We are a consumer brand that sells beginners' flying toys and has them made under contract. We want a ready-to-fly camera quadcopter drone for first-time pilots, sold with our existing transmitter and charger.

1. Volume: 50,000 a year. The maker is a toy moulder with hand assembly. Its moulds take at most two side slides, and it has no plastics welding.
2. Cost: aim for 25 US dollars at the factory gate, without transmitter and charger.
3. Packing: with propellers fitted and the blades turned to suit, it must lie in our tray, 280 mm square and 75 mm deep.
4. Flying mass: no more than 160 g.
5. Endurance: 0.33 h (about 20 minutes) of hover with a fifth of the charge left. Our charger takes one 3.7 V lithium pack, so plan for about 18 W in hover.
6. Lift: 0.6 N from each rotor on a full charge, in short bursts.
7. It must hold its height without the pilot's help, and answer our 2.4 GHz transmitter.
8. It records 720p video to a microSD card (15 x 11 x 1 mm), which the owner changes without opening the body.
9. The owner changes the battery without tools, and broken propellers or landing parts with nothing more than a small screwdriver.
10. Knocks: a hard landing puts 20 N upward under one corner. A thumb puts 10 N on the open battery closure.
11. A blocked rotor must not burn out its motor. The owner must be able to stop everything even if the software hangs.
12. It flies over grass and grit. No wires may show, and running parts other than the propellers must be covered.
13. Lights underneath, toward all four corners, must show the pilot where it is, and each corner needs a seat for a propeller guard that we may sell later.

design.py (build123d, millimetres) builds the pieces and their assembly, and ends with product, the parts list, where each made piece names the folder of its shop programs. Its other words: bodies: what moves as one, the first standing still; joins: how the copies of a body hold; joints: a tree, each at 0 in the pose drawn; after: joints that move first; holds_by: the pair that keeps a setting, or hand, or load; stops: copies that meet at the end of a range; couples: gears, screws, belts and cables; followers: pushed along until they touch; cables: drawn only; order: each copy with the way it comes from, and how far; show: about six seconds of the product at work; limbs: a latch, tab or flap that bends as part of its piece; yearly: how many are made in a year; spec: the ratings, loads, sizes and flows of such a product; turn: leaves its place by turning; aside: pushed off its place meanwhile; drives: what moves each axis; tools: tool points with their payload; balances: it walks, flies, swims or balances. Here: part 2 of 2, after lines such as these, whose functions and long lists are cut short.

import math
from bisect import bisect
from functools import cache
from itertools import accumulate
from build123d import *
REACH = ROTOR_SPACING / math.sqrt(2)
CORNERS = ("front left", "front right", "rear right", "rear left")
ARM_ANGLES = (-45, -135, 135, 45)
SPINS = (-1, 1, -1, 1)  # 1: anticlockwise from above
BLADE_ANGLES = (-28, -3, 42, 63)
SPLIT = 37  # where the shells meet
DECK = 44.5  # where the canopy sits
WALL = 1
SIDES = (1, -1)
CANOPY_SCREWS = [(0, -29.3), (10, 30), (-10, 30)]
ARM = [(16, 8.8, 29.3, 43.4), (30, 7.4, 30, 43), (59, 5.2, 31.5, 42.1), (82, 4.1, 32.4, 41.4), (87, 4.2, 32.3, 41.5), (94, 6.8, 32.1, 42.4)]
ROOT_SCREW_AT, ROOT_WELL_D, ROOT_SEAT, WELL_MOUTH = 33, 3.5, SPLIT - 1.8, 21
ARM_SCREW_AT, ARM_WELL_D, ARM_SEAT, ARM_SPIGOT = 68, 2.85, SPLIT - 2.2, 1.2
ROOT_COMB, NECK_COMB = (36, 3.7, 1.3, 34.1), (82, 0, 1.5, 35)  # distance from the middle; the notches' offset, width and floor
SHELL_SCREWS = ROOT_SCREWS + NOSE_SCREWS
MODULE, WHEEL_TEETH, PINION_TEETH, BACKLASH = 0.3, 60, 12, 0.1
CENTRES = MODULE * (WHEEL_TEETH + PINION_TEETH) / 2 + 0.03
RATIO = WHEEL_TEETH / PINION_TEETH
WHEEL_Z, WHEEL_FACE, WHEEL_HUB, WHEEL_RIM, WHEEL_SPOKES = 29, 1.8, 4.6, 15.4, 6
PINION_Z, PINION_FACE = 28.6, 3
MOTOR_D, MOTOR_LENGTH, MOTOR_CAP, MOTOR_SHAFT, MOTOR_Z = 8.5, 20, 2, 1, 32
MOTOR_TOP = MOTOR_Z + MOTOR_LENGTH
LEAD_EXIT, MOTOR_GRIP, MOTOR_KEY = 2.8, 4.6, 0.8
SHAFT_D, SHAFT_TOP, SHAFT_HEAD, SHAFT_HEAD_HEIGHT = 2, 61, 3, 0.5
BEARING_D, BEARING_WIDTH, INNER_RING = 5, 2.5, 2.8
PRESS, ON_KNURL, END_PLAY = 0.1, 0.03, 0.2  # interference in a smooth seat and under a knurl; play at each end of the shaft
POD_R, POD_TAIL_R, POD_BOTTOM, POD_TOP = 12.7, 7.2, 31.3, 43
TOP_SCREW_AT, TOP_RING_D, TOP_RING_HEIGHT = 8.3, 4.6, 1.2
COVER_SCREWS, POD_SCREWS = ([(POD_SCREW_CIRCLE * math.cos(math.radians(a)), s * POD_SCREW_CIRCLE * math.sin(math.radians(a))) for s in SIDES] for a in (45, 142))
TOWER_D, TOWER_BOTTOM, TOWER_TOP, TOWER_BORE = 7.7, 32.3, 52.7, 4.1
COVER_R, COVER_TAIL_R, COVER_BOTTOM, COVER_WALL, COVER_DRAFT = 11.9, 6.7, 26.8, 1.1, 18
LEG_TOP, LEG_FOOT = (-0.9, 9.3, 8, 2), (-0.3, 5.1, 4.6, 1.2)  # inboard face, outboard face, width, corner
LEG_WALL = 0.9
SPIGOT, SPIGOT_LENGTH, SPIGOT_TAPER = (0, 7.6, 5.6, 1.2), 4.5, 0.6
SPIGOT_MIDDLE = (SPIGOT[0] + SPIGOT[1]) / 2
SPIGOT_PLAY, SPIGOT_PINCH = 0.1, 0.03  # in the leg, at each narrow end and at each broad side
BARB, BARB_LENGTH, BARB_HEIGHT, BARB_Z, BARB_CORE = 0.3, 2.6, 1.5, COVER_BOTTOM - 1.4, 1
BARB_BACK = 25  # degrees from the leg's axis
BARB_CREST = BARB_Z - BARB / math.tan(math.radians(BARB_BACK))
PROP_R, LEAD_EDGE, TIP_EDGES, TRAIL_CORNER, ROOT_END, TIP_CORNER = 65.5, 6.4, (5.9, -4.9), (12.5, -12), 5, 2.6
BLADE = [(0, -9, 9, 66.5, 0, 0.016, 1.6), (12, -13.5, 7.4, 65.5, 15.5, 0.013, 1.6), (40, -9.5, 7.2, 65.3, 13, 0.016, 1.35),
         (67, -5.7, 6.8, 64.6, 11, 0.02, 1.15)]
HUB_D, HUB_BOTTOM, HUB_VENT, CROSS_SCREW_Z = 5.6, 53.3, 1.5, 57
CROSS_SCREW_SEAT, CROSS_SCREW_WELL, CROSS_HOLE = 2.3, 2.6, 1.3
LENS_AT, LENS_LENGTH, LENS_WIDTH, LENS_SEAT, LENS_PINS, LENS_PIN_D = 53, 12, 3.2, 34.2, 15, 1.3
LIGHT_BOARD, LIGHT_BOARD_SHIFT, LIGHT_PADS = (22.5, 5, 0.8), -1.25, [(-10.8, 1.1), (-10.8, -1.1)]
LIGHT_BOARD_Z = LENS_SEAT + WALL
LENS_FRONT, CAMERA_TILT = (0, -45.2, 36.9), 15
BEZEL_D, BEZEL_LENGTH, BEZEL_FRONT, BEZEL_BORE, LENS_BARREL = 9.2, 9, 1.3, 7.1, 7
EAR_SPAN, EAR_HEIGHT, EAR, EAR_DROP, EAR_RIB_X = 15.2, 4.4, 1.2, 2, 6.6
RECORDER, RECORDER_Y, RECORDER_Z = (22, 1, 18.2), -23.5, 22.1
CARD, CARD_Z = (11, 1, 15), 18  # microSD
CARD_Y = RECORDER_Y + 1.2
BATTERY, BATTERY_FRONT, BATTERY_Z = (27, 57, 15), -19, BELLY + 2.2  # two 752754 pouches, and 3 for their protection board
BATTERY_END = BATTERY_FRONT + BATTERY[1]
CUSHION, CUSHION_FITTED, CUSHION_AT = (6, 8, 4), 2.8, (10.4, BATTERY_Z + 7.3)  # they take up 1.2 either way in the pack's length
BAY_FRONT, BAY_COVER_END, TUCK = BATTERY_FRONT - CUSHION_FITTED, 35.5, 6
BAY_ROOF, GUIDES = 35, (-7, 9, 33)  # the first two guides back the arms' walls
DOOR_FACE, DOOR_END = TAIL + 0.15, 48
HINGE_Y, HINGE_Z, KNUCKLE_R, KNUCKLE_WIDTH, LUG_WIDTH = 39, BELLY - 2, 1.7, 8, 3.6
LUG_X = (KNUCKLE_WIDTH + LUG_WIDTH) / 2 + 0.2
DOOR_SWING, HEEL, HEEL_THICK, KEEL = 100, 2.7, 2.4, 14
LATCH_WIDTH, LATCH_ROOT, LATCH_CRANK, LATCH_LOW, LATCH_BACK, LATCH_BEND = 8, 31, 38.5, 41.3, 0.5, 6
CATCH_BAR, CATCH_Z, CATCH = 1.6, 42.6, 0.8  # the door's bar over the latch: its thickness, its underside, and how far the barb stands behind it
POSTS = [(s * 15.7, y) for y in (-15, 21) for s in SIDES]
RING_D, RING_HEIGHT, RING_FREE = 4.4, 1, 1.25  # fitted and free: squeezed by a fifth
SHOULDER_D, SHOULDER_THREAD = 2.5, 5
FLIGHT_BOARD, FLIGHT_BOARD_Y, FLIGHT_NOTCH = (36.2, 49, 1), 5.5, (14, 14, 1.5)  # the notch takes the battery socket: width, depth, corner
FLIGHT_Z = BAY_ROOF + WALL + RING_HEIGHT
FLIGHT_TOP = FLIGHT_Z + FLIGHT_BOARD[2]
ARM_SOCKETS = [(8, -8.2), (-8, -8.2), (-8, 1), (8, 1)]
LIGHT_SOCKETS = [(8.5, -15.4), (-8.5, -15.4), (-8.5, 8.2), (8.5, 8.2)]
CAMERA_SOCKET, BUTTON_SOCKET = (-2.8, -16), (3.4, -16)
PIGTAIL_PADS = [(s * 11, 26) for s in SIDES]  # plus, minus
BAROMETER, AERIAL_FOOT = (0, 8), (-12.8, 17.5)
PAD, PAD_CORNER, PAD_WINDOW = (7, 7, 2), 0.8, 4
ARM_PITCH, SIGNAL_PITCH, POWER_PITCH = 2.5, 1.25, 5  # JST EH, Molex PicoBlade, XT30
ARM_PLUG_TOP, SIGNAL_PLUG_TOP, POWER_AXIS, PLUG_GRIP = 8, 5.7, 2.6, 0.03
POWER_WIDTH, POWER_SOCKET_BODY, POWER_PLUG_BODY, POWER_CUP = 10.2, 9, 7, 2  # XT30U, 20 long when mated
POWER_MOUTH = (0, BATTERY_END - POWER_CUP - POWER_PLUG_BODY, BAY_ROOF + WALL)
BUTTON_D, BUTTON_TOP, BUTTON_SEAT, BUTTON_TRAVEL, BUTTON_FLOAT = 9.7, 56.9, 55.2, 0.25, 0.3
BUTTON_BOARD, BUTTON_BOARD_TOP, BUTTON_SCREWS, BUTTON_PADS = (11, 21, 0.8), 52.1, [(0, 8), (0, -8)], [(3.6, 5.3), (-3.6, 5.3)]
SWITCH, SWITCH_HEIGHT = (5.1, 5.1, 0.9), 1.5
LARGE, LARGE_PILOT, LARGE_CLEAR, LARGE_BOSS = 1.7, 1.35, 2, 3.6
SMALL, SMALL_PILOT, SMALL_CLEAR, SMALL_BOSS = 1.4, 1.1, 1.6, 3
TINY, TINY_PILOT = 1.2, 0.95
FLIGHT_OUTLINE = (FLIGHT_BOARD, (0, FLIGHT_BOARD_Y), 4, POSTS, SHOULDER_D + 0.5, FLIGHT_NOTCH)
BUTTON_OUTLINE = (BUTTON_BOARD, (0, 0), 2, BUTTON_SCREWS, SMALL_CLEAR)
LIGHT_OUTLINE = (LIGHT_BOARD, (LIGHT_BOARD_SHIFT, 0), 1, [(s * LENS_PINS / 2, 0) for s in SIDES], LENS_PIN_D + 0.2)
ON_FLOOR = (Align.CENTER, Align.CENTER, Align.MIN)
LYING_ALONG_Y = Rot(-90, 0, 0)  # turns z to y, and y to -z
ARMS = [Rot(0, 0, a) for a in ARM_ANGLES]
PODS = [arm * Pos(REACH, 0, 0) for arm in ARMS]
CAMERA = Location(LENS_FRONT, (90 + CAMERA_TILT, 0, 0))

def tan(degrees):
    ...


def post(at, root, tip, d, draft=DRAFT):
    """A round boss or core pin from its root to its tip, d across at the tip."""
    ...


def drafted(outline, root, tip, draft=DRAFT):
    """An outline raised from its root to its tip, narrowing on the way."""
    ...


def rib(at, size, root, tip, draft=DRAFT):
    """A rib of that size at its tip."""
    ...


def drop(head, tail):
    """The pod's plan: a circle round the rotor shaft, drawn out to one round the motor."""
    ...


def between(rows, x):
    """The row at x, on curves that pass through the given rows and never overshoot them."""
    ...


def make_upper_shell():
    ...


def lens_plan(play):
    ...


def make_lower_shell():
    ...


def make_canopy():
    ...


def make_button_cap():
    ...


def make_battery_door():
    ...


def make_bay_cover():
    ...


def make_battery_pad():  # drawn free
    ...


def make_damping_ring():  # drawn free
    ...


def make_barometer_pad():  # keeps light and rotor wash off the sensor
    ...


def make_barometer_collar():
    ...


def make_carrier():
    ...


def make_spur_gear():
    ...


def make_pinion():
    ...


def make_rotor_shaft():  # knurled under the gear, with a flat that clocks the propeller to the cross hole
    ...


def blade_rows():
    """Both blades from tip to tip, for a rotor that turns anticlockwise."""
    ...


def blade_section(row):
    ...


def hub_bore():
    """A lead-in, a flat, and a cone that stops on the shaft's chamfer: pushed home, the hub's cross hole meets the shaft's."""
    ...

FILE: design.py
@cache
def make_propeller_ccw():
    blade = [(ROOT_END, -LEAD_EDGE), TRAIL_CORNER, (PROP_R, TIP_EDGES[1]), (PROP_R, TIP_EDGES[0]), (TRAIL_CORNER[0], LEAD_EDGE)]
    with BuildPart() as part:
        add(Solid.make_loft([blade_section(row) for row in blade_rows()]))
        with BuildSketch(Plane.XY.offset(HUB_BOTTOM)) as plan:
            Polygon(*blade, *((-x, -y) for x, y in blade), align=None)
            fillet(plan.vertices().filter_by(lambda v: abs(v.X) > PROP_R - 1), TIP_CORNER)
            fillet(plan.vertices().filter_by(lambda v: abs(v.Y) > -TRAIL_CORNER[1] - 0.1), 0.8)
            fillet(plan.vertices().filter_by(lambda v: abs(v.X) < ROOT_END + 0.1), 4)
        extrude(amount=20, mode=Mode.INTERSECT)
        add([post((0, 0), BLADE[0][3] - 0.1, HUB_BOTTOM, HUB_D - 0.1, 0.6), post((0, 0), HUB_BOTTOM, TOWER_TOP + END_PLAY, INNER_RING, 0)])
        add(hub_bore(), mode=Mode.SUBTRACT)
        # The cross screw's seat and pilot
        with Locations((0, 0, CROSS_SCREW_Z)):
            Cylinder(TINY_PILOT / 2, 2 * HUB_D, rotation=(90, 0, 0), mode=Mode.SUBTRACT)
        with Locations((0, CROSS_SCREW_SEAT, CROSS_SCREW_Z)):
            Cylinder(CROSS_SCREW_WELL / 2, 1, rotation=(-90, 0, 0), align=ON_FLOOR, mode=Mode.SUBTRACT)
    return part.part


def make_propeller_cw():
    with BuildPart() as part:
        add(make_propeller_ccw())
        mirror(about=Plane.YZ, mode=Mode.REPLACE)
    return part.part


def leg_section(sizes, z, inset=0):
    inboard, outboard, width, corner = sizes
    with BuildSketch(Plane.XY.offset(z)) as section:
        with Locations(((inboard + outboard) / 2, 0)):
            RectangleRounded(outboard - inboard - 2 * inset, width - 2 * inset, max(corner - inset, 0.4))
    return section.sketch


def leg_at(z):
    return [foot + (top - foot) * z / COVER_BOTTOM for foot, top in zip(LEG_FOOT, LEG_TOP)]


def leg_barbs():
    """A barb on each broad side of the spigot, with a ramp for the leg's rim and a sloping back, over which fingers pull it off."""
    side = SPIGOT[2] / 2
    with BuildPart() as part:
        with BuildSketch(Plane.YZ.offset(SPIGOT_MIDDLE)):
            Polygon((side - 0.2, BARB_Z + 0.2 / tan(BARB_BACK)), (side + BARB, BARB_CREST), (side + BARB, BARB_CREST - 0.1),
                    (side - 0.2, BARB_Z - BARB_HEIGHT - 0.3), align=None)
        extrude(amount=BARB_LENGTH / 2, both=True)
        mirror(about=Plane.XZ)
    return part.part


def barb_windows(start, end, low, high):
    """Two windows a little longer than the barbs, from start to end across the leg."""
    return [Solid.make_box(BARB_LENGTH + 0.4, end - start, high - low, Plane((SPIGOT_MIDDLE - BARB_LENGTH / 2 - 0.2, y, low))) for y in (start, -end)]


@cache
def make_leg():
    seat = COVER_BOTTOM - SPIGOT_LENGTH - 0.3
    with BuildPart() as part:
        loft([leg_section(LEG_FOOT, 0), leg_section(LEG_TOP, COVER_BOTTOM)])
        fillet(part.edges().group_by(Axis.Z)[0], 0.5)
        add(drafted(leg_section(SPIGOT, 0), COVER_BOTTOM, seat, SPIGOT_TAPER), mode=Mode.SUBTRACT)
        add(barb_windows(SPIGOT[2] / 2 - 0.2, LEG_TOP[2], BARB_Z - BARB_HEIGHT, BARB_Z), mode=Mode.SUBTRACT)
        loft([leg_section(leg_at(1.5), 1.5, LEG_WALL), leg_section(SPIGOT, seat, 0.1)], mode=Mode.SUBTRACT)
    return part.part


@cache
def cover_bowl(inset):
    with BuildPart() as part:
        add(drafted(drop(COVER_R - inset, COVER_TAIL_R - inset), POD_BOTTOM, COVER_BOTTOM + inset, COVER_DRAFT))
        fillet(part.edges().group_by(Axis.Z)[0], 1.4 - inset)
    return part.part


@cache
def make_gear_cover():
    ear, screws, spigot_end = POD_BOTTOM - COVER_WALL, COVER_SCREWS + POD_SCREWS, COVER_BOTTOM - SPIGOT_LENGTH
    with BuildPart() as room:
        add(cover_bowl(COVER_WALL))
        add([post(at, COVER_BOTTOM, POD_BOTTOM + 1, 4.3) for at in screws], mode=Mode.SUBTRACT)
    with BuildPart() as part:
        add(cover_bowl(0))
        add(room.part, mode=Mode.SUBTRACT)
        with BuildSketch(Plane.XY.offset(ear)):
            with Locations(*screws):
                Circle(SMALL_BOSS / 2 + 0.1)
        extrude(amount=COVER_WALL)
        add([post(at, COVER_BOTTOM - 1, ear, 2.85) for at in screws], mode=Mode.SUBTRACT)
        add([post(at, ear - 1, POD_BOTTOM + 1, SMALL_CLEAR, 0) for at in screws], mode=Mode.SUBTRACT)
        # Three tabs centre it in the pod
        add([Rot(0, 0, a) * rib((POD_R - WALL - 0.95, 0), (0.9, 2), POD_BOTTOM - 1.9, POD_BOTTOM + 1) for a in (20, 95, -95)])
        # The spigot for the leg; the core forms the backs of its barbs through two windows, which the leg's rim covers
        # The play at its ends lets the leg's rim draw in there as it spreads over the barbs
        spigot = (SPIGOT[0] + SPIGOT_PLAY, SPIGOT[1] - SPIGOT_PLAY, SPIGOT[2] + 2 * SPIGOT_PINCH, SPIGOT[3])
        add(drafted(leg_section(spigot, 0), COVER_BOTTOM + 0.2, spigot_end, SPIGOT_TAPER))
        chamfer(part.edges().group_by(Axis.Z)[0], 0.3)
        add(leg_barbs())
        add(barb_windows(SPIGOT[2] / 2, SPIGOT[2] / 2 + BARB_CORE, BARB_Z, POD_BOTTOM), mode=Mode.SUBTRACT)
        add(drafted(leg_section(SPIGOT, 0, COVER_WALL), COVER_BOTTOM + COVER_WALL + 0.3, spigot_end + 0.9), mode=Mode.SUBTRACT)
    return part.part


def make_light_lens():
    under = lambda x: between(ARM, LENS_AT + x)[2] - 0.15
    end, tab = LENS_LENGTH / 2, LENS_PINS / 2 + 1.4
    with BuildPart() as part:
        with BuildSketch(Plane.XZ):
            Polygon((-end + 0.1, under(-end)), (end - 0.1, under(end)), (end, LENS_SEAT), (tab, LENS_SEAT), (tab, LIGHT_BOARD_Z), (end - 1.1, LIGHT_BOARD_Z),
                    (end - 1.2, under(end) + 1.4), (1.2 - end, under(-end) + 1.4), (1.1 - end, LIGHT_BOARD_Z), (-tab, LIGHT_BOARD_Z), (-tab, LENS_SEAT),
                    (-end, LENS_SEAT), align=None)
        extrude(amount=LENS_WIDTH / 2, both=True)
        with BuildSketch(Plane.YZ):
            Polygon((LENS_WIDTH / 2 - 0.1, LENS_SEAT - 5), (LENS_WIDTH / 2 - 0.01, LENS_SEAT), (LENS_WIDTH / 2 - 0.04, LENS_SEAT + 1.5),
                    (0.04 - LENS_WIDTH / 2, LENS_SEAT + 1.5), (0.01 - LENS_WIDTH / 2, LENS_SEAT), (0.1 - LENS_WIDTH / 2, LENS_SEAT - 5), align=None)
        extrude(amount=tab + 1, both=True, mode=Mode.INTERSECT)
        add(rib((0, 0), (LENS_LENGTH + 1, LENS_WIDTH + 1), LENS_SEAT, 29) - drafted(lens_plan(-0.05), LENS_SEAT, 28, 1.5), mode=Mode.SUBTRACT)
        add([post((s * LENS_PINS / 2, 0), LENS_SEAT + 0.5, LIGHT_BOARD_Z + 2.6, LENS_PIN_D, 0) for s in SIDES])
        chamfer(part.edges().group_by(Axis.Z)[-1], 0.3)
    return part.part


def make_camera_bezel():
    with BuildPart() as part:
        add(post((0, 0), -BEZEL_LENGTH, 0, BEZEL_D))
        fillet(part.edges().sort_by(Axis.Z)[-1], 0.9)
        with Locations((0, -EAR_DROP, -BEZEL_LENGTH)):
            Box(EAR_SPAN, EAR_HEIGHT, EAR, align=ON_FLOOR)
        add([post((0, 0), 0, -BEZEL_FRONT, 4.6, 8), post((0, 0), -3.5, -BEZEL_FRONT, BEZEL_BORE, 0),
             post((0, 0), -BEZEL_LENGTH, -3.5, BEZEL_BORE, 1.5)], mode=Mode.SUBTRACT)
    return part.part


def board(size, centre, corner, holes, hole_d, notch=None):
    with BuildPart() as part:
        with BuildSketch():
            with Locations(centre):
                RectangleRounded(size[0], size[1], corner)
            with Locations(*holes):
                Circle(hole_d / 2, mode=Mode.SUBTRACT)
            if notch:
                with Locations((centre[0], centre[1] + size[1] / 2)):
                    RectangleRounded(notch[0], 2 * notch[1], notch[2], mode=Mode.SUBTRACT)
        extrude(amount=size[2])
    return part.part


def make_flight_board():
    return board(*FLIGHT_OUTLINE)


def make_button_board():
    return board(*BUTTON_OUTLINE)


def make_light_board():
    return board(*LIGHT_OUTLINE)


# Bought parts

def make_screw(d, length):
    """A pan-head tapping screw with a cross recess."""
    head, high = 0.95 * d, 0.83 * d
    with BuildPart() as part:
        with BuildSketch(Plane.XZ):
            Polygon((0, -length), (0.1 * d, -length), (d / 2, 0.8 * d - length), (d / 2, 0), (head, 0), (head, 0.58 * high), (0.7 * head, high), (0, high), align=None)
        revolve(axis=Axis.Z)
        with BuildSketch(Plane.XY.offset(high)):
            Rectangle(d, 0.22 * d)
            Rectangle(0.22 * d, d)
        extrude(amount=-0.5 * high, mode=Mode.SUBTRACT)
    return part.part


def make_shoulder_screw():
    """Its shoulder clamps the bay cover to the post, and sets the squeeze on the two rings."""
    shoulder, length = 2 * RING_HEIGHT + FLIGHT_BOARD[2], SHOULDER_THREAD
    with BuildPart() as part:
        with BuildSketch(Plane.XZ):
            Polygon((0, -length), (0.2, -length), (LARGE / 2, 1 - length), (LARGE / 2, 0), (SHOULDER_D / 2, 0), (SHOULDER_D / 2, shoulder),
                    (RING_D / 2, shoulder), (RING_D / 2, shoulder + 0.4), (1.4, shoulder + 0.7), (0, shoulder + 0.7), align=None)
        revolve(axis=Axis.Z)
        with BuildSketch(Plane.XY.offset(shoulder + 0.7)):
            Rectangle(LARGE, 0.4)
            Rectangle(0.4, LARGE)
        extrude(amount=-0.8, mode=Mode.SUBTRACT)
    return part.part


def make_bearing_ring(outside, inside):
    with BuildPart() as part:
        Cylinder(outside / 2, BEARING_WIDTH, align=ON_FLOOR)
        Hole(inside / 2)
        chamfer(part.edges().filter_by(GeomType.CIRCLE), 0.08)
    return part.part


def make_motor_can():
    length = MOTOR_LENGTH - MOTOR_CAP
    with BuildPart() as part:
        Cylinder(MOTOR_D / 2, length, align=ON_FLOOR)
        chamfer(part.edges().sort_by(Axis.Z)[0], 0.3)
        Hole(MOTOR_SHAFT / 2 + 0.02)
    return part.part


def make_motor_cap():
    with BuildPart() as part:
        Cylinder(MOTOR_D / 2 - 0.1, MOTOR_CAP, align=ON_FLOOR)
        chamfer(part.edges().sort_by(Axis.Z)[-1], 0.3)
        Cylinder(MOTOR_SHAFT / 2 + 0.02, 1.2, align=ON_FLOOR, mode=Mode.SUBTRACT)
        with Locations((-LEAD_EXIT, 0, 0)):
            Box(3, 2.4, MOTOR_CAP, align=(Align.MAX, Align.CENTER, Align.MIN), mode=Mode.SUBTRACT)
    return part.part


def make_motor_rotor():
    length, out = MOTOR_LENGTH - MOTOR_CAP, MOTOR_Z - PINION_Z + 0.1
    with BuildPart() as part:
        with Locations((0, 0, -out)):
            Cylinder(MOTOR_SHAFT / 2, out + length + 1.1, align=ON_FLOOR)
    return part.part


def make_battery():
    with BuildPart() as part:
        Box(*BATTERY, align=(Align.CENTER, Align.MIN, Align.MIN))
        fillet(part.edges().filter_by(Axis.Y), 3.5)
        fillet(part.faces().filter_by(Axis.Y).edges(), 1)
        with BuildSketch(Plane.YZ):  # the pull tab, a strip of tape folded up behind it
            with BuildLine():
                tab = FilletPolyline((BATTERY[1] - 1, 1.5), (BATTERY[1] + 3.8, 1.5), (BATTERY[1] + 3.8, 7), (BATTERY[1] + 0.8, 7), radius=1.5)
                offset(tab, 0.15)
            make_face()
        extrude(amount=4, both=True)
    return part.part


def make_camera_head():
    with BuildPart() as part:
        add(post((0, 0), -BEZEL_LENGTH, -BEZEL_FRONT, LENS_BARREL, 0))
        chamfer(part.edges().sort_by(Axis.Z)[-1], 0.3)
        with Locations((0, 0, -BEZEL_LENGTH - 2.5)):
            Box(8, 8, 2.5, align=ON_FLOOR)
        add(post((0, 0), -BEZEL_FRONT - 1, 0, 3.2, 0), mode=Mode.SUBTRACT)
    return part.part


def make_camera_lens():
    with BuildPart() as part:
        with BuildSketch(Plane.XZ):
            with BuildLine():
                Polyline((0, 0.4 - BEZEL_FRONT), (0, -BEZEL_FRONT - 1), (1.6, -BEZEL_FRONT - 1), (1.6, -BEZEL_FRONT))
                TangentArc((0, 0.4 - BEZEL_FRONT), (1.6, -BEZEL_FRONT), tangent=(1, 0))
            make_face()
        revolve(axis=Axis.Z)
    return part.part


def make_recorder():
    with BuildPart() as part:
        Box(*RECORDER, align=ON_FLOOR)
        with Locations((0, RECORDER[1] / 2, 0)):
            Box(14, 1.6, 14, align=(Align.CENTER, Align.MIN, Align.MIN))  # card socket
        with Locations((0, CARD_Y - RECORDER_Y, CARD_Z - RECORDER_Z)):
            Box(CARD[0] + 0.1, CARD[1] - PLUG_GRIP, CARD[2], align=ON_FLOOR, mode=Mode.SUBTRACT)  # microSD
        add(rib((0, CARD_Y - RECORDER_Y), (CARD[0] + 0.1, CARD[1] - PLUG_GRIP), 0, 0.6, 22), mode=Mode.SUBTRACT)  # its flared mouth
        with Locations((0, -RECORDER[1] / 2, 3)):
            Box(8, 1, 8, align=(Align.CENTER, Align.MAX, Align.MIN))  # video chip
        with Locations((0, -RECORDER[1] / 2, 13.5)):
            Box(10, 1.2, 3.5, align=(Align.CENTER, Align.MAX, Align.MIN))  # ribbon socket
    return part.part


def make_card():
    with BuildPart() as part:
        Box(*CARD, align=ON_FLOOR)
        fillet(part.edges().filter_by(Axis.Y), 0.8)
    return part.part


def plug_sizes(ways, pitch):
    """Length, width and height of a top-entry socket, and the top of its plug."""
    return (pitch * (ways - 1) + 5, 3.8, 6, ARM_PLUG_TOP) if pitch == ARM_PITCH else (pitch * (ways - 1) + 3, 3.2, 4.2, SIGNAL_PLUG_TOP)


def make_socket(ways, pitch):
    length, width, height, _ = plug_sizes(ways, pitch)
    with BuildPart() as part:
        Box(length, width, height, align=ON_FLOOR)
        with Locations((0, 0, 1.2)):
            Box(length - 1, width - 1, height, align=ON_FLOOR, mode=Mode.SUBTRACT)
        with Locations((0, width / 2, 1.8)):
            Box(pitch, 1.2, height, align=ON_FLOOR, mode=Mode.SUBTRACT)  # keyway
    return part.part


def make_plug(ways, pitch):
    length, width, height, top = plug_sizes(ways, pitch)
    with BuildPart() as part:
        with Locations((0, 0, 1.2)):
            Box(length - 1 + PLUG_GRIP, width - 1, top - 1.2, align=ON_FLOOR)
        chamfer(part.edges().group_by(Axis.Z)[0], 0.3)
        with Locations((0, 0, height + 0.5)):
            Box(length, width - 1, top - height - 0.5, align=ON_FLOOR)
        with Locations((0, width / 2 - 0.5, 2)):
            Box(pitch - 0.2, 1, top - 2, align=ON_FLOOR)  # key
    return part.part


def xt30(inset):
    """The XT30's section across y, with its key: the square end is plus, the bevelled end minus."""
    with BuildSketch(Plane.XZ) as section:
        with Locations((0, POWER_AXIS)):
            Rectangle(POWER_WIDTH - 2 * inset, 2 * (POWER_AXIS - inset))
        chamfer(section.vertices().group_by(Axis.X)[0], 1.4 - inset / 2)
    return section.sketch


def solder_cups(y, way):
    return [Solid.make_cylinder(1, POWER_CUP, Plane((s * POWER_PITCH / 2, y, POWER_AXIS), z_dir=(0, way, 0))) for s in SIDES]


def make_power_socket():
    with BuildPart() as part:
        extrude(xt30(0), amount=POWER_SOCKET_BODY, dir=(0, -1, 0))
        add(solder_cups(-POWER_SOCKET_BODY, -1))
        extrude(xt30(0.6), amount=6, dir=(0, -1, 0), mode=Mode.SUBTRACT)
    return part.part


def make_power_plug():
    with BuildPart() as part:
        extrude(Pos(0, 0.1, 0) * xt30(0.6 - PLUG_GRIP / 2), amount=6.1, dir=(0, -1, 0))
        extrude(Pos(0, 0.1, 0) * xt30(0.05), amount=POWER_PLUG_BODY - 0.1, dir=(0, 1, 0))
        add(solder_cups(POWER_PLUG_BODY, 1))
    return part.part


def make_switch_body():
    with BuildPart() as part:
        Box(*SWITCH, align=ON_FLOOR)
        with Locations((0, 0, 0.3)):
            Cylinder(1.04, 1, align=ON_FLOOR, mode=Mode.SUBTRACT)
    return part.part


def make_switch_plunger():
    with BuildPart() as part:
        add(post((0, 0), 0.3 + BUTTON_TRAVEL, SWITCH_HEIGHT, 2, 0))
    return part.part


def make_aerial():
    """A quarter wave at 2.4 GHz: 31 mm of insulated wire."""
    with BuildPart() as part:
        with BuildLine():
            FilletPolyline((0, 0, 0), (0, 0, 13), (0, -19, 13), radius=3)
        with BuildSketch():
            Circle(0.45)
        sweep()
    return part.part


# Wiring: places along each lead are (point, direction), and a bend keeps three diameters of radius
WIRE, SIGNAL_WIRE, POWER_WIRE = 0.8, 0.6, 1.8  # 26, 30 and 20 AWG
BEND, SIGNAL_BEND, POWER_BEND = (3 * d for d in (WIRE, SIGNAL_WIRE, POWER_WIRE))
LEAD_LEVEL = FLIGHT_TOP + 2.4


def moved(place, way):
    return [((place * Pos(*point)).position, (Location(place.position).inverse() * place * Pos(*direction)).position) for point, direction in way]


def cable(d, colour, way):
    return {"d": d, "finish": f"{colour} plastic",
            "through": [["frame", [round(v, 2) for v in point], [round(v, 3) for v in Vector(*direction).normalized()]] for point, direction in way]}


def into_plug(pin, top, radius, way):
    """A lead that comes along the flight board that way, rises outboard of its plug and drops into it."""
    (x, y), out = pin, math.copysign(1, pin[0])
    lane = x + out * 2 * radius
    return [((lane - way[0] * radius, y - way[1] * radius, LEAD_LEVEL), (*way, 0)), ((lane, y, LEAD_LEVEL + radius), (0, 0, 1)), ((lane, y, top), (0, 0, 1)),
            ((x + out * radius, y, top + radius), (-out, 0, 0)), ((x, y, top), (0, 0, -1))]


def out_of_arm(y):
    """From the root comb up past the screw boss."""
    return [((ROOT_COMB[0], y, ROOT_COMB[3] + 0.5), (-1, 0, 0.4)), ((ROOT_SCREW_AT - 1, y, SPLIT + 1), (-1, 0, 1.1)), ((ROOT_SCREW_AT - 5, y, LEAD_LEVEL), (-1, 0, 0))]


def motor_leads(k):
    """Plus (pin 1) and minus of one motor: down the hood's duct, through both combs, and either side of the screw bosses to its own plug."""
    (x, y), inward, leads = ARM_SOCKETS[k], (-1, 0, 0), []
    out, aft = math.copysign(1, x), math.copysign(1, math.sin(math.radians(ARM_ANGLES[k])))
    start, top, low = REACH - CENTRES - LEAD_EXIT, MOTOR_TOP - MOTOR_KEY - WIRE / 2, NECK_COMB[3] + WIRE
    drop_x = start - BEND - 0.25
    for s, colour in zip((-1, 1), ("red", "blue") if SPINS[k] < 0 else ("white", "black")):
        side = s * WIRE / 2
        way = [((start, side, top), inward), ((drop_x + BEND, side, top), inward), ((drop_x, side, top - BEND), (0, 0, -1)), ((drop_x, side, low + BEND), (0, 0, -1)),
               ((drop_x - BEND, side, low), inward), ((NECK_COMB[0], side, low), inward), ((ARM_SCREW_AT + 2, s * 2.6, low), (-1, s * 0.1, 0)),
               ((ARM_SCREW_AT - 2, s * 2.8, low), inward), ((LENS_AT, s * 3.3, low - 0.4), inward), ((ROOT_COMB[0] + 3, s * (ROOT_COMB[1] + 0.3), ROOT_COMB[3] + 0.2), inward),
               *out_of_arm(s * (ROOT_COMB[1] + 0.3))]
        row = y + out * s * ARM_PITCH / 2
        far = (row - y) * aft < 0
        past_lights = [((out * (15.3 + far), y + 11, LEAD_LEVEL), (0, -1, 0))] if aft > 0 else []
        leads.append(cable(WIRE, colour, moved(ARMS[k], way) + past_lights + into_plug((x, row), FLIGHT_TOP + ARM_PLUG_TOP, BEND + 0.45 * far, (0, -aft))))
    return leads


def light_leads(k):
    """Plus (pin 1) and minus of one light board: from under its end, through the root comb, to its own plug."""
    (x, y), (pad_x, pad_y), leads = LIGHT_SOCKETS[k], LIGHT_PADS[0], []
    out, pad_x = math.copysign(1, x), LENS_AT + pad_x
    for s, colour in ((-1, "yellow"), (1, "green")):
        way = [((pad_x, s * pad_y, LIGHT_BOARD_Z), (0, 0, -1)), ((pad_x - SIGNAL_BEND, s * (pad_y + 0.7), LIGHT_BOARD_Z - SIGNAL_BEND - 0.1), (-1, s * 0.5, 0)),
               *out_of_arm(s * (ROOT_COMB[1] - 0.4))]
        pin = (x, y + out * s * SIGNAL_PITCH / 2)
        leads.append(cable(SIGNAL_WIRE, colour, moved(ARMS[k], way) + into_plug(pin, FLIGHT_TOP + SIGNAL_PLUG_TOP, SIGNAL_BEND, (-out, 0) if y < 0 else (0, -1))))
    return leads


def power_leads():
    """The pack's leads to its plug, and the board's pigtail to the socket. The pigtail's two loops, 30 long, lie up in the canopy;
    they pay out as the pack is drawn 33 back by its tab, and plug and socket then lie clear behind the tail, where both are gripped."""
    leads, high, cups = [], POWER_MOUTH[2] + POWER_AXIS, POWER_MOUTH[1] - POWER_SOCKET_BODY - POWER_CUP
    for (pad_x, pad_y), s, colour in zip(PIGTAIL_PADS, SIDES, ("red", "black")):
        x = s * POWER_PITCH / 2
        leads.append(cable(POWER_WIRE, colour, [((x, BATTERY_END, high - 2 * POWER_BEND), (0, 1, 0)), ((x, BATTERY_END + POWER_BEND, high - POWER_BEND), (0, 0, 1)),
                                                ((x, BATTERY_END, high), (0, -1, 0))]))
        rise = math.sqrt((2 * POWER_BEND) ** 2 - (pad_x - x) ** 2)
        leads.append(cable(POWER_WIRE, colour, [((pad_x, pad_y, FLIGHT_TOP), (0, 0, 1)), ((pad_x, pad_y, high + rise - POWER_BEND), (0, 0, 1)),
                                                ((pad_x, pad_y - POWER_BEND, high + rise), (0, -1, 0)), ((pad_x, cups, high + rise), (0, -1, 0)),
                                                (((pad_x + x) / 2, cups - POWER_BEND, high + rise / 2), (x - pad_x, 0, -rise)), ((x, cups, high), (0, 1, -0.1))]))
    return leads


def body_leads():
    leads, plug = [], FLIGHT_TOP + SIGNAL_PLUG_TOP
    for k, colour in enumerate(("red", "yellow", "black")):
        x, span = CAMERA_SOCKET[0] + (k - 1) * SIGNAL_PITCH, CAMERA_SOCKET[1] - RECORDER_Y
        leads.append(cable(SIGNAL_WIRE, colour, [((x, RECORDER_Y, RECORDER_Z + RECORDER[2]), (0, 0, 1)), ((x, RECORDER_Y, plug), (0, 0, 1)),
                                                 ((x, RECORDER_Y + span / 2, plug + span / 2), (0, 1, 0)), ((x, CAMERA_SOCKET[1], plug), (0, 0, -1))]))
    for (x, y), colour in zip(BUTTON_PADS, ("red", "white")):  # looped aft, 65 long, so that the top can lie beside the body while it is plugged in
        under, pin, loop = BUTTON_BOARD_TOP - BUTTON_BOARD[2], BUTTON_SOCKET[0] + math.copysign(SIGNAL_PITCH / 2, x), 22
        r = (under - plug) / 4
        leads.append(cable(SIGNAL_WIRE, colour, [((x, y, under), (0, 0, -1)), ((x, y + r, under - r), (0, 1, 0)), ((x, loop, under - r), (0, 1, 0)),
                                                 ((x, loop + r, under - 2 * r), (0, 0, -1)), ((x, loop, plug + r), (0, -1, 0)),
                                                 ((pin, BUTTON_SOCKET[1] + r, plug + r), (0, -1, 0)), ((pin, BUTTON_SOCKET[1], plug), (0, 0, -1))]))
    ribbon = moved(CAMERA, [((0, -2, -BEZEL_LENGTH - 2.5), (0, 0, -1))]) + [((0, RECORDER_Y - 1.7, RECORDER_Z + 15.2), (0, 1, 0))]
    return leads + [cable(0.3, "orange", ribbon)]


if __name__ == "__main__":
    face_down = Rot(180, 0, 0)
    at_motor = [pod * Pos(-CENTRES, 0, 0) for pod in PODS]
    rotors = [Location(pod.position, (0, 0, angle)) for pod, angle in zip(PODS, BLADE_ANGLES)]
    bearings = [pod * Pos(0, 0, z) for pod in PODS for z in (TOWER_BOTTOM, TOWER_TOP - BEARING_WIDTH)]
    arm_sockets, light_sockets = ([Location((*at, FLIGHT_TOP), (0, 0, 90 if at[0] > 0 else -90)) for at in places] for places in (ARM_SOCKETS, LIGHT_SOCKETS))
    on_board = lambda at: Location((*at, FLIGHT_TOP))
    cw, ccw, carrier, cover, leg = make_propeller_cw(), make_propeller_ccw(), make_carrier(), make_gear_cover(), make_leg()
    wheel, pinion, shaft, lens, light = make_spur_gear(), make_pinion(), make_rotor_shaft(), make_light_lens(), make_light_board()
    can, cap, armature, ring = make_motor_can(), make_motor_cap(), make_motor_rotor(), make_damping_ring()
    outer, inner = make_bearing_ring(BEARING_D, INNER_RING + 0.1), make_bearing_ring(INNER_RING, SHAFT_D)
    arm_socket, arm_plug, light_socket, light_plug = make_socket(2, ARM_PITCH), make_plug(2, ARM_PITCH), make_socket(2, SIGNAL_PITCH), make_plug(2, SIGNAL_PITCH)
    cushion = make_battery_pad()
    shell_screw, board_screw, cover_screw = make_screw(LARGE, 5), make_shoulder_screw(), make_screw(SMALL, 5)
    pod_screw, button_screw, propeller_screw = make_screw(SMALL, 10), make_screw(SMALL, 4), make_screw(TINY, 5)
    assembly = Compound(children=[
        Location() * make_lower_shell(),  # Lower shell-1
        Location() * make_upper_shell(),  # Upper shell-1
        Location() * make_canopy(),  # Canopy-1
        Location() * make_button_cap(),  # Button cap-1
        Location() * make_battery_door(),  # Battery door-1
        Location((LUG_X + LUG_WIDTH / 2, HINGE_Y, HINGE_Z), (0, 90, 0)) * make_screw(SMALL, 15),  # Hinge screw-1
        Location((0, BATTERY_FRONT, BATTERY_Z)) * make_battery(),  # Battery-1
        *[Pos(s * CUSHION_AT[0], BAY_FRONT, CUSHION_AT[1]) * LYING_ALONG_Y * cushion for s in SIDES],  # Battery pad
        Location((0, 0, BAY_ROOF)) * make_bay_cover(),  # Bay cover-1
        *[Location((*at, z)) * ring for z in (FLIGHT_Z - RING_HEIGHT / 2, FLIGHT_TOP + RING_HEIGHT / 2) for at in POSTS],  # Damping ring
        Location((0, 0, FLIGHT_Z)) * make_flight_board(),  # Flight board-1
        on_board(BAROMETER) * make_barometer_collar(),  # Barometer collar-1
        on_board(BAROMETER) * Pos(0, 0, PAD[2]) * make_barometer_pad(),  # Barometer pad-1
        on_board(AERIAL_FOOT) * make_aerial(),  # Aerial-1
        *[place * arm_socket for place in arm_sockets],  # Arm socket
        *[place * arm_plug for place in arm_sockets],  # Arm plug
        *[place * light_socket for place in light_sockets],  # Light socket
        *[place * light_plug for place in light_sockets],  # Light plug
        on_board(CAMERA_SOCKET) * make_socket(3, SIGNAL_PITCH),  # Camera socket-1
        on_board(CAMERA_SOCKET) * make_plug(3, SIGNAL_PITCH),  # Camera plug-1
        on_board(BUTTON_SOCKET) * make_socket(2, SIGNAL_PITCH),  # Button socket-1
        on_board(BUTTON_SOCKET) * make_plug(2, SIGNAL_PITCH),  # Button plug-1
        Location(POWER_MOUTH) * make_power_socket(),  # Battery socket-1

        Location(POWER_MOUTH) * make_power_plug(),  # Battery plug-1
        Location((0, 0, BUTTON_BOARD_TOP - BUTTON_BOARD[2])) * make_button_board(),  # Button board-1
        Location((0, 0, BUTTON_BOARD_TOP)) * make_switch_body(),  # Switch body-1
        Location((0, 0, BUTTON_BOARD_TOP)) * make_switch_plunger(),  # Switch plunger-1
        CAMERA * make_camera_bezel(),  # Camera bezel-1
        CAMERA * make_camera_head(),  # Camera head-1
        CAMERA * make_camera_lens(),  # Camera lens-1
        Location((0, RECORDER_Y, RECORDER_Z)) * make_recorder(),  # Recorder board-1
        Location((0, CARD_Y, CARD_Z)) * make_card(),  # Memory card-1
        *[arm * Pos(LENS_AT, 0, 0) * lens for arm in ARMS],  # Light lens
        *[arm * Pos(LENS_AT, 0, LIGHT_BOARD_Z + LIGHT_BOARD[2]) * face_down * light for arm in ARMS],  # Light board
        *[pod * carrier for pod in PODS],  # Motor carrier
        *[place * Pos(0, 0, MOTOR_Z) * can for place in at_motor],  # Motor can
        *[place * Pos(0, 0, MOTOR_TOP - MOTOR_CAP) * cap for place in at_motor],  # Motor end cap
        *[place * Pos(0, 0, MOTOR_Z) * armature for place in at_motor],  # Motor rotor
        *[place * Pos(0, 0, PINION_Z) * pinion for place in at_motor],  # Pinion
        *[place * outer for place in bearings],  # Bearing outer ring
        *[place * inner for place in bearings],  # Bearing inner ring
        *[pod * Location((0, 0, WHEEL_Z), (0, 0, 180 / WHEEL_TEETH)) * wheel for pod in PODS],  # Spur gear
        *[rotor * Pos(0, 0, WHEEL_Z) * shaft for rotor in rotors],  # Rotor shaft
        *[rotor * cw for rotor, spin in zip(rotors, SPINS) if spin < 0],  # Propeller CW
        *[rotor * ccw for rotor, spin in zip(rotors, SPINS) if spin > 0],  # Propeller CCW
        *[pod * cover for pod in PODS],  # Gear cover
        *[pod * leg for pod in PODS],  # Leg
        *[rotor * Location((0, CROSS_SCREW_SEAT, CROSS_SCREW_Z), (-90, 0, 0)) * propeller_screw for rotor in rotors],  # Propeller screw
        *[Pos(*at, ROOT_SEAT) * face_down * shell_screw for at in SHELL_SCREWS],  # Shell screw
        *[Pos(*at, DECK - WALL) * face_down * shell_screw for at in CANOPY_SCREWS],  # Shell screw
        *[arm * Pos(ARM_SCREW_AT, 0, ARM_SEAT) * face_down * cover_screw for arm in ARMS],  # Arm screw
        *[pod * Pos(*at, POD_BOTTOM - COVER_WALL) * face_down * pod_screw for pod in PODS for at in POD_SCREWS],  # Pod screw
        *[pod * Pos(*at, POD_BOTTOM - COVER_WALL) * face_down * cover_screw for pod in PODS for at in COVER_SCREWS],  # Cover screw
        *[pod * Pos(TOP_SCREW_AT, 0, POD_TOP) * cover_screw for pod in PODS],  # Cover screw
        *[Pos(*at, BAY_ROOF + WALL) * board_screw for at in POSTS],  # Board screw
        *[Pos(*at, BUTTON_BOARD_TOP - BUTTON_BOARD[2]) * face_down * button_screw for at in BUTTON_SCREWS],  # Button screw
    ])


def made(name, material, finish, **more):
    return {name: {"folder": name.lower().replace(" ", "_"), "material": material, "finish": finish, **more}}


def bought(name, what, material, finish, grams):
    return {name: {"bought": what, "material": material, "finish": finish, "grams": grams}}


def named(piece, *numbers):
    return [f"{piece}-{n}" for n in numbers]


def put(names, way=None, travel=None):
    step = {"put": [names] if isinstance(names, str) else names}
    return step | ({"from": list(way), "travel": travel} if way else {})


BLACK, YELLOW, FOUR, UP, DOWN = "#0c0c0e plastic", "#f0d832 plastic", (1, 2, 3, 4), (0, 0, 1), (0, 0, -1)
MOTOR = "coreless brushed motor 8520, 3.7 V, 52000 rpm, 0.45 ohm, 2 A, 3 A for short spells, knurled shaft 1x3.5, with leads, two of each hand"
BEARING = "ball bearing MR52ZZ 2x5x2.5"
CAMERA_UNIT = "camera head 720p, 2 megapixels, M7 lens, with ribbon"
TACT = "tactile switch 5.1x5.1x1.5, 50 mA, 3.5 N"
PROPELLERS = ("Propeller CW-1", "Propeller CCW-1", "Propeller CW-2", "Propeller CCW-2")
BOARD_SOCKETS = [*named("Arm socket", *FOUR), *named("Light socket", *FOUR), "Camera socket-1", "Button socket-1"]
AXES = [list(pod.position) for pod in PODS]
MOTOR_AXES = [list((pod * Pos(-CENTRES, 0, 0)).position) for pod in PODS]


def drive_steps(n):
    """One drive, built aside: bearings, motor and shaft go into the carrier."""
    return [{"group": f"motor {n}", "steps": [put([f"Motor can-{n}", f"Motor end cap-{n}", f"Motor rotor-{n}"]), put(f"Pinion-{n}", DOWN, 6)]},
            {"group": f"shaft {n}", "steps": [put(f"Rotor shaft-{n}"), put(f"Spur gear-{n}", UP, 35)]},
            {"group": f"drive {n}", "steps": [put(f"Motor carrier-{n}"),
                                              put([f"Bearing outer ring-{2 * n - 1}", f"Bearing inner ring-{2 * n - 1}"], DOWN, 6),
                                              put([f"Bearing outer ring-{2 * n}", f"Bearing inner ring-{2 * n}"], UP, 6),
                                              put(f"@motor {n}", UP, 26), put(f"@shaft {n}", DOWN, 36)]},
            put(f"@drive {n}", UP, 15)]


product = {
    "name": "Camera quadcopter",
    "yearly": 50000,
    "pieces": {
        **made("Lower shell", "ABS", BLACK), **made("Upper shell", "ABS", BLACK), **made("Canopy", "ABS", BLACK),
        **made("Button cap", "ABS", BLACK), **made("Battery door", "ABS", BLACK), **made("Bay cover", "ABS", BLACK),
        **made("Camera bezel", "ABS", BLACK), **made("Motor carrier", "PA6", BLACK),
        **made("Propeller CW", "ABS", YELLOW), **made("Propeller CCW", "ABS", YELLOW),
        **made("Spur gear", "acetal (POM)", "white plastic"), **made("Pinion", "PA6", "white plastic"),
        **made("Rotor shaft", "stainless steel 304", "stainless steel"),
        **made("Gear cover", "PP", "#cfc6b8 plastic"), **made("Leg", "PP", "#cfc6b8 plastic"), **made("Light lens", "PC", "clear"),
        **made("Damping ring", "silicone", "grey rubber"), **made("Barometer collar", "foam", "black foam"), **made("Barometer pad", "foam", "black foam"),
        **made("Battery pad", "foam", "black foam"),
        **made("Flight board", "FR4", "green"), **made("Button board", "FR4", "green"), **made("Light board", "FR4", "green"),
        **bought("Motor can", MOTOR, "steel", "nickel", 4.6), **bought("Motor end cap", MOTOR, "PA6", "#d8c8a0 plastic", 0.2),
        **bought("Motor rotor", MOTOR, "steel", "steel", 0.15),
        **bought("Bearing outer ring", BEARING, "steel", "steel", 0.13), **bought("Bearing inner ring", BEARING, "steel", "steel", 0.06),
        **bought("Battery", "LiPo flight pack of two 752754 pouch cells in parallel, 3.7 V 2000 mAh 10 C, 57 long with protection circuit "
                 "(overcharge, undervoltage, overcurrent) and its thermistor, with pull tab", "aluminium laminate", "aluminium", 40),
        **bought("Battery plug", "XT30U cable plug, 15 A", "PA6", "yellow plastic", 0.8),
        **bought("Battery socket", "XT30U cable socket, 15 A", "PA6", "yellow plastic", 0.8),
        **bought("Arm socket", "JST EH socket, 2 ways, 3 A", "PA6", "white plastic", 0.15),
        **bought("Arm plug", "JST EH plug, 2 ways, 3 A", "PA6", "white plastic", 0.12),
        **bought("Light socket", "PicoBlade socket, 2 ways, 1 A", "PA6", "white plastic", 0.05),
        **bought("Light plug", "PicoBlade plug, 2 ways, 1 A", "PA6", "white plastic", 0.04),
        **bought("Camera socket", "PicoBlade socket, 3 ways, 1 A", "PA6", "white plastic", 0.07),
        **bought("Camera plug", "PicoBlade plug, 3 ways, 1 A", "PA6", "white plastic", 0.05),
        **bought("Button socket", "PicoBlade socket, 2 ways, 1 A", "PA6", "white plastic", 0.05),
        **bought("Button plug", "PicoBlade plug, 2 ways, 1 A", "PA6", "white plastic", 0.04),
        **bought("Switch body", TACT, "steel", "steel", 0.06), **bought("Switch plunger", TACT, "brass", "brass", 0.01),
        **bought("Aerial", "wire aerial 2.4 GHz, 31 mm", "copper", "grey plastic", 0.06),
        **bought("Camera head", CAMERA_UNIT, "PC", "black plastic", 1), **bought("Camera lens", CAMERA_UNIT, "glass", "clear", 0.03),
        **bought("Recorder board", "720p video recorder module with push-push microSD socket, 3.7 V 0.8 W", "FR4", "#14408c plastic", 3),
        **bought("Memory card", "microSD card 16 GB", "plastic", "black plastic", 0.25),
        "Hinge screw": {"bought": "TAPPING 1.4x15", "finish": "blackened steel"},
        "Shell screw": {"bought": "TAPPING 1.7x5"},
        "Board screw": {"bought": "tapping shoulder screw 1.7x5, shoulder 2.5x3, head 4.4", "material": "steel", "finish": "zinc steel", "grams": 0.22,
                        "threads": [{"male": True, "d": LARGE, "pitch": -0.6, "from": [0, 0, 0], "to": [0, 0, -SHOULDER_THREAD]}]},
        "Pod screw": {"bought": "TAPPING 1.4x10", "finish": "blackened steel"}, "Cover screw": {"bought": "TAPPING 1.4x5", "finish": "blackened steel"},
        "Arm screw": {"bought": "TAPPING 1.4x5", "finish": "blackened steel"}, "Button screw": {"bought": "TAPPING 1.4x4"}, "Propeller screw": {"bought": "TAPPING 1.2x5"},
    },
    "bodies": {
        "frame": ["Lower shell-1"],
        **{f"{corner} rotor": [PROPELLERS[n - 1], f"Rotor shaft-{n}", f"Spur gear-{n}", f"Propeller screw-{n}", *named("Bearing inner ring", 2 * n - 1, 2 * n)]
           for n, corner in zip(FOUR, CORNERS)},
        **{f"{corner} armature": [f"Motor rotor-{n}", f"Pinion-{n}"] for n, corner in zip(FOUR, CORNERS)},
        "door": ["Battery door-1"],
        "button": ["Button cap-1"],
        "plunger": ["Switch plunger-1"],
    },
    "joins": [
        *([f"{a}-{n}", f"{b}-{n}", "press"] for n in FOUR for a, b in (("Pinion", "Motor rotor"), ("Spur gear", "Rotor shaft"), ("Motor can", "Motor carrier"))),
        *([f"Leg-{n}", f"Gear cover-{n}", "snap"] for n in FOUR),
        *([f"Bearing outer ring-{n}", f"Motor carrier-{(n + 1) // 2}", "press"] for n in range(1, 9)),
        # The inner rings are a push fit on the ground shaft and lie between the hubs, so that it can be drawn out
        *([f"Bearing inner ring-{n}", f"Rotor shaft-{(n + 1) // 2}", "press"] for n in range(1, 9)),
        # Plugs and card are held by their sockets' spring contacts and detents
        *([f"{what} plug-{n}", f"{what} socket-{n}", "press"] for what in ("Arm", "Light") for n in FOUR),
        *([f"{what} plug-1", f"{what} socket-1", "press"] for what in ("Camera", "Button", "Battery")), ["Memory card-1", "Recorder board-1", "press"],
        # The sockets' pins go through the board and are cropped to 0.7 below it
        *([part, "Flight board-1", "solder"] for part in (*BOARD_SOCKETS, "Aerial-1")),
        ["Battery socket-1", "Bay cover-1", "rests"], *([pad, "Lower shell-1", "glue"] for pad in named("Battery pad", 1, 2)),
        ["Switch body-1", "Button board-1", "solder"], ["Barometer collar-1", "Flight board-1", "glue"], ["Barometer pad-1", "Barometer collar-1", "glue"],
        ["Camera lens-1", "Camera head-1", "glue"], ["Camera head-1", "Camera bezel-1", "glue"],
    ],
    "joints": [
        *({"name": f"{corner} propeller", "type": "hinge", "on": "frame", "moves": f"{corner} rotor", "at": [x, y, TOWER_TOP], "axis": [0, 0, 1]}
          for corner, (x, y, _) in zip(CORNERS, AXES)),
        *({"name": f"{corner} motor", "type": "hinge", "on": "frame", "moves": f"{corner} armature", "at": [x, y, MOTOR_Z], "axis": [0, 0, 1]}
          for corner, (x, y, _) in zip(CORNERS, MOTOR_AXES)),
        # The thumb presses the latch's tab down; the pads behind the pack then push the door ajar, and it falls open
        {"name": "battery door", "type": "hinge", "on": "frame", "moves": "door", "at": [0, HINGE_Y, HINGE_Z], "axis": [-1, 0, 0], "range": [0, DOOR_SWING],
         "after": {"latch": LATCH_BEND}, "holds_by": ["Battery door-1", "latch"]},
        # The cap lies on the plunger, clear of its seat; the switch's own spring lifts both
        {"name": "power button", "type": "slide", "on": "frame", "moves": "button", "at": [0, 0, BUTTON_SEAT], "axis": [0, 0, -1], "range": [-BUTTON_FLOAT, BUTTON_TRAVEL],
         "holds_by": "hand"},
        {"name": "switch", "type": "slide", "on": "frame", "moves": "plunger", "at": [0, 0, BUTTON_BOARD_TOP], "axis": [0, 0, -1], "range": [0, BUTTON_TRAVEL],
         "holds_by": ["Switch plunger-1", "Switch body-1"]},
    ],
    "followers": [{"joint": "switch", "between": ["Switch plunger-1", "Button cap-1"], "toward": -1}],
    "limbs": [{"name": "latch", "of": "Upper shell-1", "at": [0, LATCH_ROOT, DECK - WALL / 2], "axis": [-1, 0, 0], "range": [0, LATCH_BEND],
               "box": [[-LATCH_WIDTH / 2 - 0.5, LATCH_ROOT, LATCH_LOW - 2], [LATCH_WIDTH / 2 + 0.5, DOOR_END + 1, DECK + 1]]}],
    "stops": [{"joint": "battery door", "at": DOOR_SWING, "between": ["Battery door-1", "Lower shell-1"]},
              {"joint": "power button", "at": -BUTTON_FLOAT, "between": ["Button cap-1", "Canopy-1"]},
              {"joint": "switch", "at": BUTTON_TRAVEL, "between": ["Switch plunger-1", "Switch body-1"]}],
    "couples": [{"follows": f"{corner} motor", "drive": f"{corner} propeller", "ratio": -RATIO, "between": [f"Pinion-{n}", f"Spur gear-{n}"]}
                for n, corner in zip(FOUR, CORNERS)],
    # 0.67 mN m an ampere, less 0.15 A idle, through 5 to 1 at 90 %: 5.5 mN m at 2 A, and 8.5 at the board's limit of 3 A. Hover takes 4.1 mN m and 1.5 A at 5200 rpm.
    # With 0.1 ohm an arm and 0.04 in the pack, a full cell gives 6850 rpm and 0.6 N a rotor at 2.5 A, and one at 3.7 V gives 6250 rpm and 0.5 N.
    "drives": [{"joint": f"{corner} propeller", "by": [f"Motor can-{n}", f"Motor rotor-{n}"], "rated": 0.0055, "peak": 0.0085, "speed": 41100, "brake": False}
               for n, corner in zip(FOUR, CORNERS)],
    "tools": [{"on": "Camera head-1", "at": list(LENS_FRONT), "payload_kg": 0}],
    "balances": True,
    # VBAT: the 3.7 V pack, 4.9 A in hover, 10.4 A at full throttle and 12.4 A with all motors at their limit, by the XT30 pair and the 20 AWG pigtail
    #   to pads J7 and the flight board's inner planes. Red is on the XT30's square side, which is plus, and on J7's pad 1.
    # VAUX: from VBAT through resettable fuse F5 (0.75 A), 0.35 A, for every thin lead: lights, camera and button.
    # +3V3: regulator U5 from VBAT, 50 mA, for controller U1, motion sensor U2, barometer U3, receiver U4 with its wire aerial, and amplifiers U6 to U9.
    # Motors: each by its own 3 A plug, J1 to J4, switched low by Q1 to Q4 with flyback diodes D1 to D4. U1 reads each motor's 10 milliohm shunt through U6 to U9,
    #   trims the duty to 3 A at spin-up or stall, and stops all four when one stays at that limit for 0.3 s. Fuses F1 to F4 (4 A) blow only on a short.
    # Lights: 25 mA an arm from VAUX, switched low by Q5, by plugs J9 to J12.
    # Camera: 0.2 A from VAUX, switched low by Q6, and a trigger line, by plug J5 to the recorder, and its ribbon to the head.
    # Power button: by plug J6. It wakes U5, which U1 holds on after a press of half a second. Held for about 2 s, it charges Q7's gate and resets U1,
    #   whatever its program does: resistors then pull every motor gate low, and U5 drops out when the button is let go.
    # There are no brakes, encoders or fans.
    "cables": [*(lead for k in range(4) for lead in (*motor_leads(k), *light_leads(k))), *power_leads(), *body_leads()],
    "order": [
        put("Lower shell-1"), put(named("Battery pad", 1, 2), (0, 1, 0), 4), put(named("Light lens", *FOUR), UP, 12), put(named("Light board", *FOUR), UP, 10),
        *(step for n in FOUR for step in drive_steps(n)),
        {"group": "camera", "steps": [put("Camera bezel-1"), put(["Camera head-1", "Camera lens-1"], moved(CAMERA, [((0, 0, 0), DOWN)])[0][1], 12)]},
        put("@camera", UP, 15), put("Recorder board-1", UP, 20), put("Bay cover-1", UP, 10), put(named("Damping ring", *FOUR), UP, 10),
        {"group": "flight controller", "steps": [put("Flight board-1"), put(BOARD_SOCKETS, UP, 10),
                                                 put("Aerial-1", UP, 10), put("Barometer collar-1", UP, 10), put("Barometer pad-1", UP, 10)]},
        put("@flight controller", UP, 15), put(named("Damping ring", 5, 6, 7, 8), UP, 10), put(named("Board screw", *FOUR), UP, 12),
        # Each plug comes on its own lead, and the arms' leads are pressed into their combs; the button's goes in while the top lies beside the body
        put([*named("Arm plug", *FOUR), *named("Light plug", *FOUR), "Camera plug-1", "Button plug-1"], UP, 6),
        {"group": "switch", "steps": [put("Button board-1"), put(["Switch body-1", "Switch plunger-1"], UP, 5)]},
        {"group": "top", "steps": [put("Canopy-1"), put("Button cap-1", DOWN, 15), put("@switch", DOWN, 12), put(named("Button screw", 1, 2), DOWN, 12),
                                   put("Upper shell-1", DOWN, 15), put(named("Shell screw", 7, 8, 9), DOWN, 12)]},
        put("@top", UP, 30), put(named("Shell screw", *range(1, 7)), DOWN, 15), put(named("Arm screw", *FOUR), DOWN, 10), put(named("Cover screw", 9, 10, 11, 12), UP, 10),
        put(named("Gear cover", *FOUR), DOWN, 8), put(named("Pod screw", *range(1, 9)), DOWN, 14), put(named("Cover screw", *range(1, 9)), DOWN, 10),
        put(named("Leg", *FOUR), DOWN, 8), put(list(PROPELLERS), UP, 12),
        *(put(f"Propeller screw-{n}", Vector(0, 1, 0).rotate(Axis.Z, angle), 8) for n, angle in zip(FOUR, BLADE_ANGLES)),
        # Plug and socket are mated behind the tail, on their leads, and follow the pack in, tilted under the latch
        put("Battery-1", (0, 1, 0), 65), {"group": "battery connector", "steps": [put("Battery socket-1"), put("Battery plug-1", (0, 1, 0), 10)]},
        put("@battery connector", (0, 1, -tan(TUCK)), 35) | {"turn": {"at": [0, BAY_COVER_END, POWER_MOUTH[2]], "axis": [-1, 0, 0], "angle": TUCK}},
        put("Battery door-1", (0, 1, 0), 15) | {"aside": {"latch": [0, 0, -CATCH - 0.1]}}, put("Hinge screw-1", (1, 0, 0), 18), put("Memory card-1", DOWN, 18),
    ],
    "show": [
        {"move": {"power button": BUTTON_TRAVEL}, "seconds": 0.4}, {"move": {"power button": 0}, "light": True, "seconds": 0.4},
        *({"move": {f"{corner} propeller": spin * 360 * turns for corner, spin in zip(CORNERS, SPINS)}, "seconds": seconds, "steady": True}
          for turns, seconds in ((1, 1.2), (4, 1.5), (11, 2.5))),
    ],
    # Loads: full thrust on a propeller, a hard landing of fifteen times the weight on one leg, and a thumb on the open door
    "spec": {"grams": 134, "volts": 3.7, "watts": 18, "run_hours": 0.33, "size": [None, None, 70],
             "loads": [{"on": PROPELLERS[0], "newtons": 0.6, "way": list(UP), "at": [*AXES[0][:2], BLADE[0][3]]},
                       {"on": "Leg-1", "newtons": 20, "way": list(UP), "at": list((PODS[0] * Pos(sum(LEG_FOOT[:2]) / 2, 0, 0)).position)},
                       {"joint": "battery door", "newtons": 10}]},
}
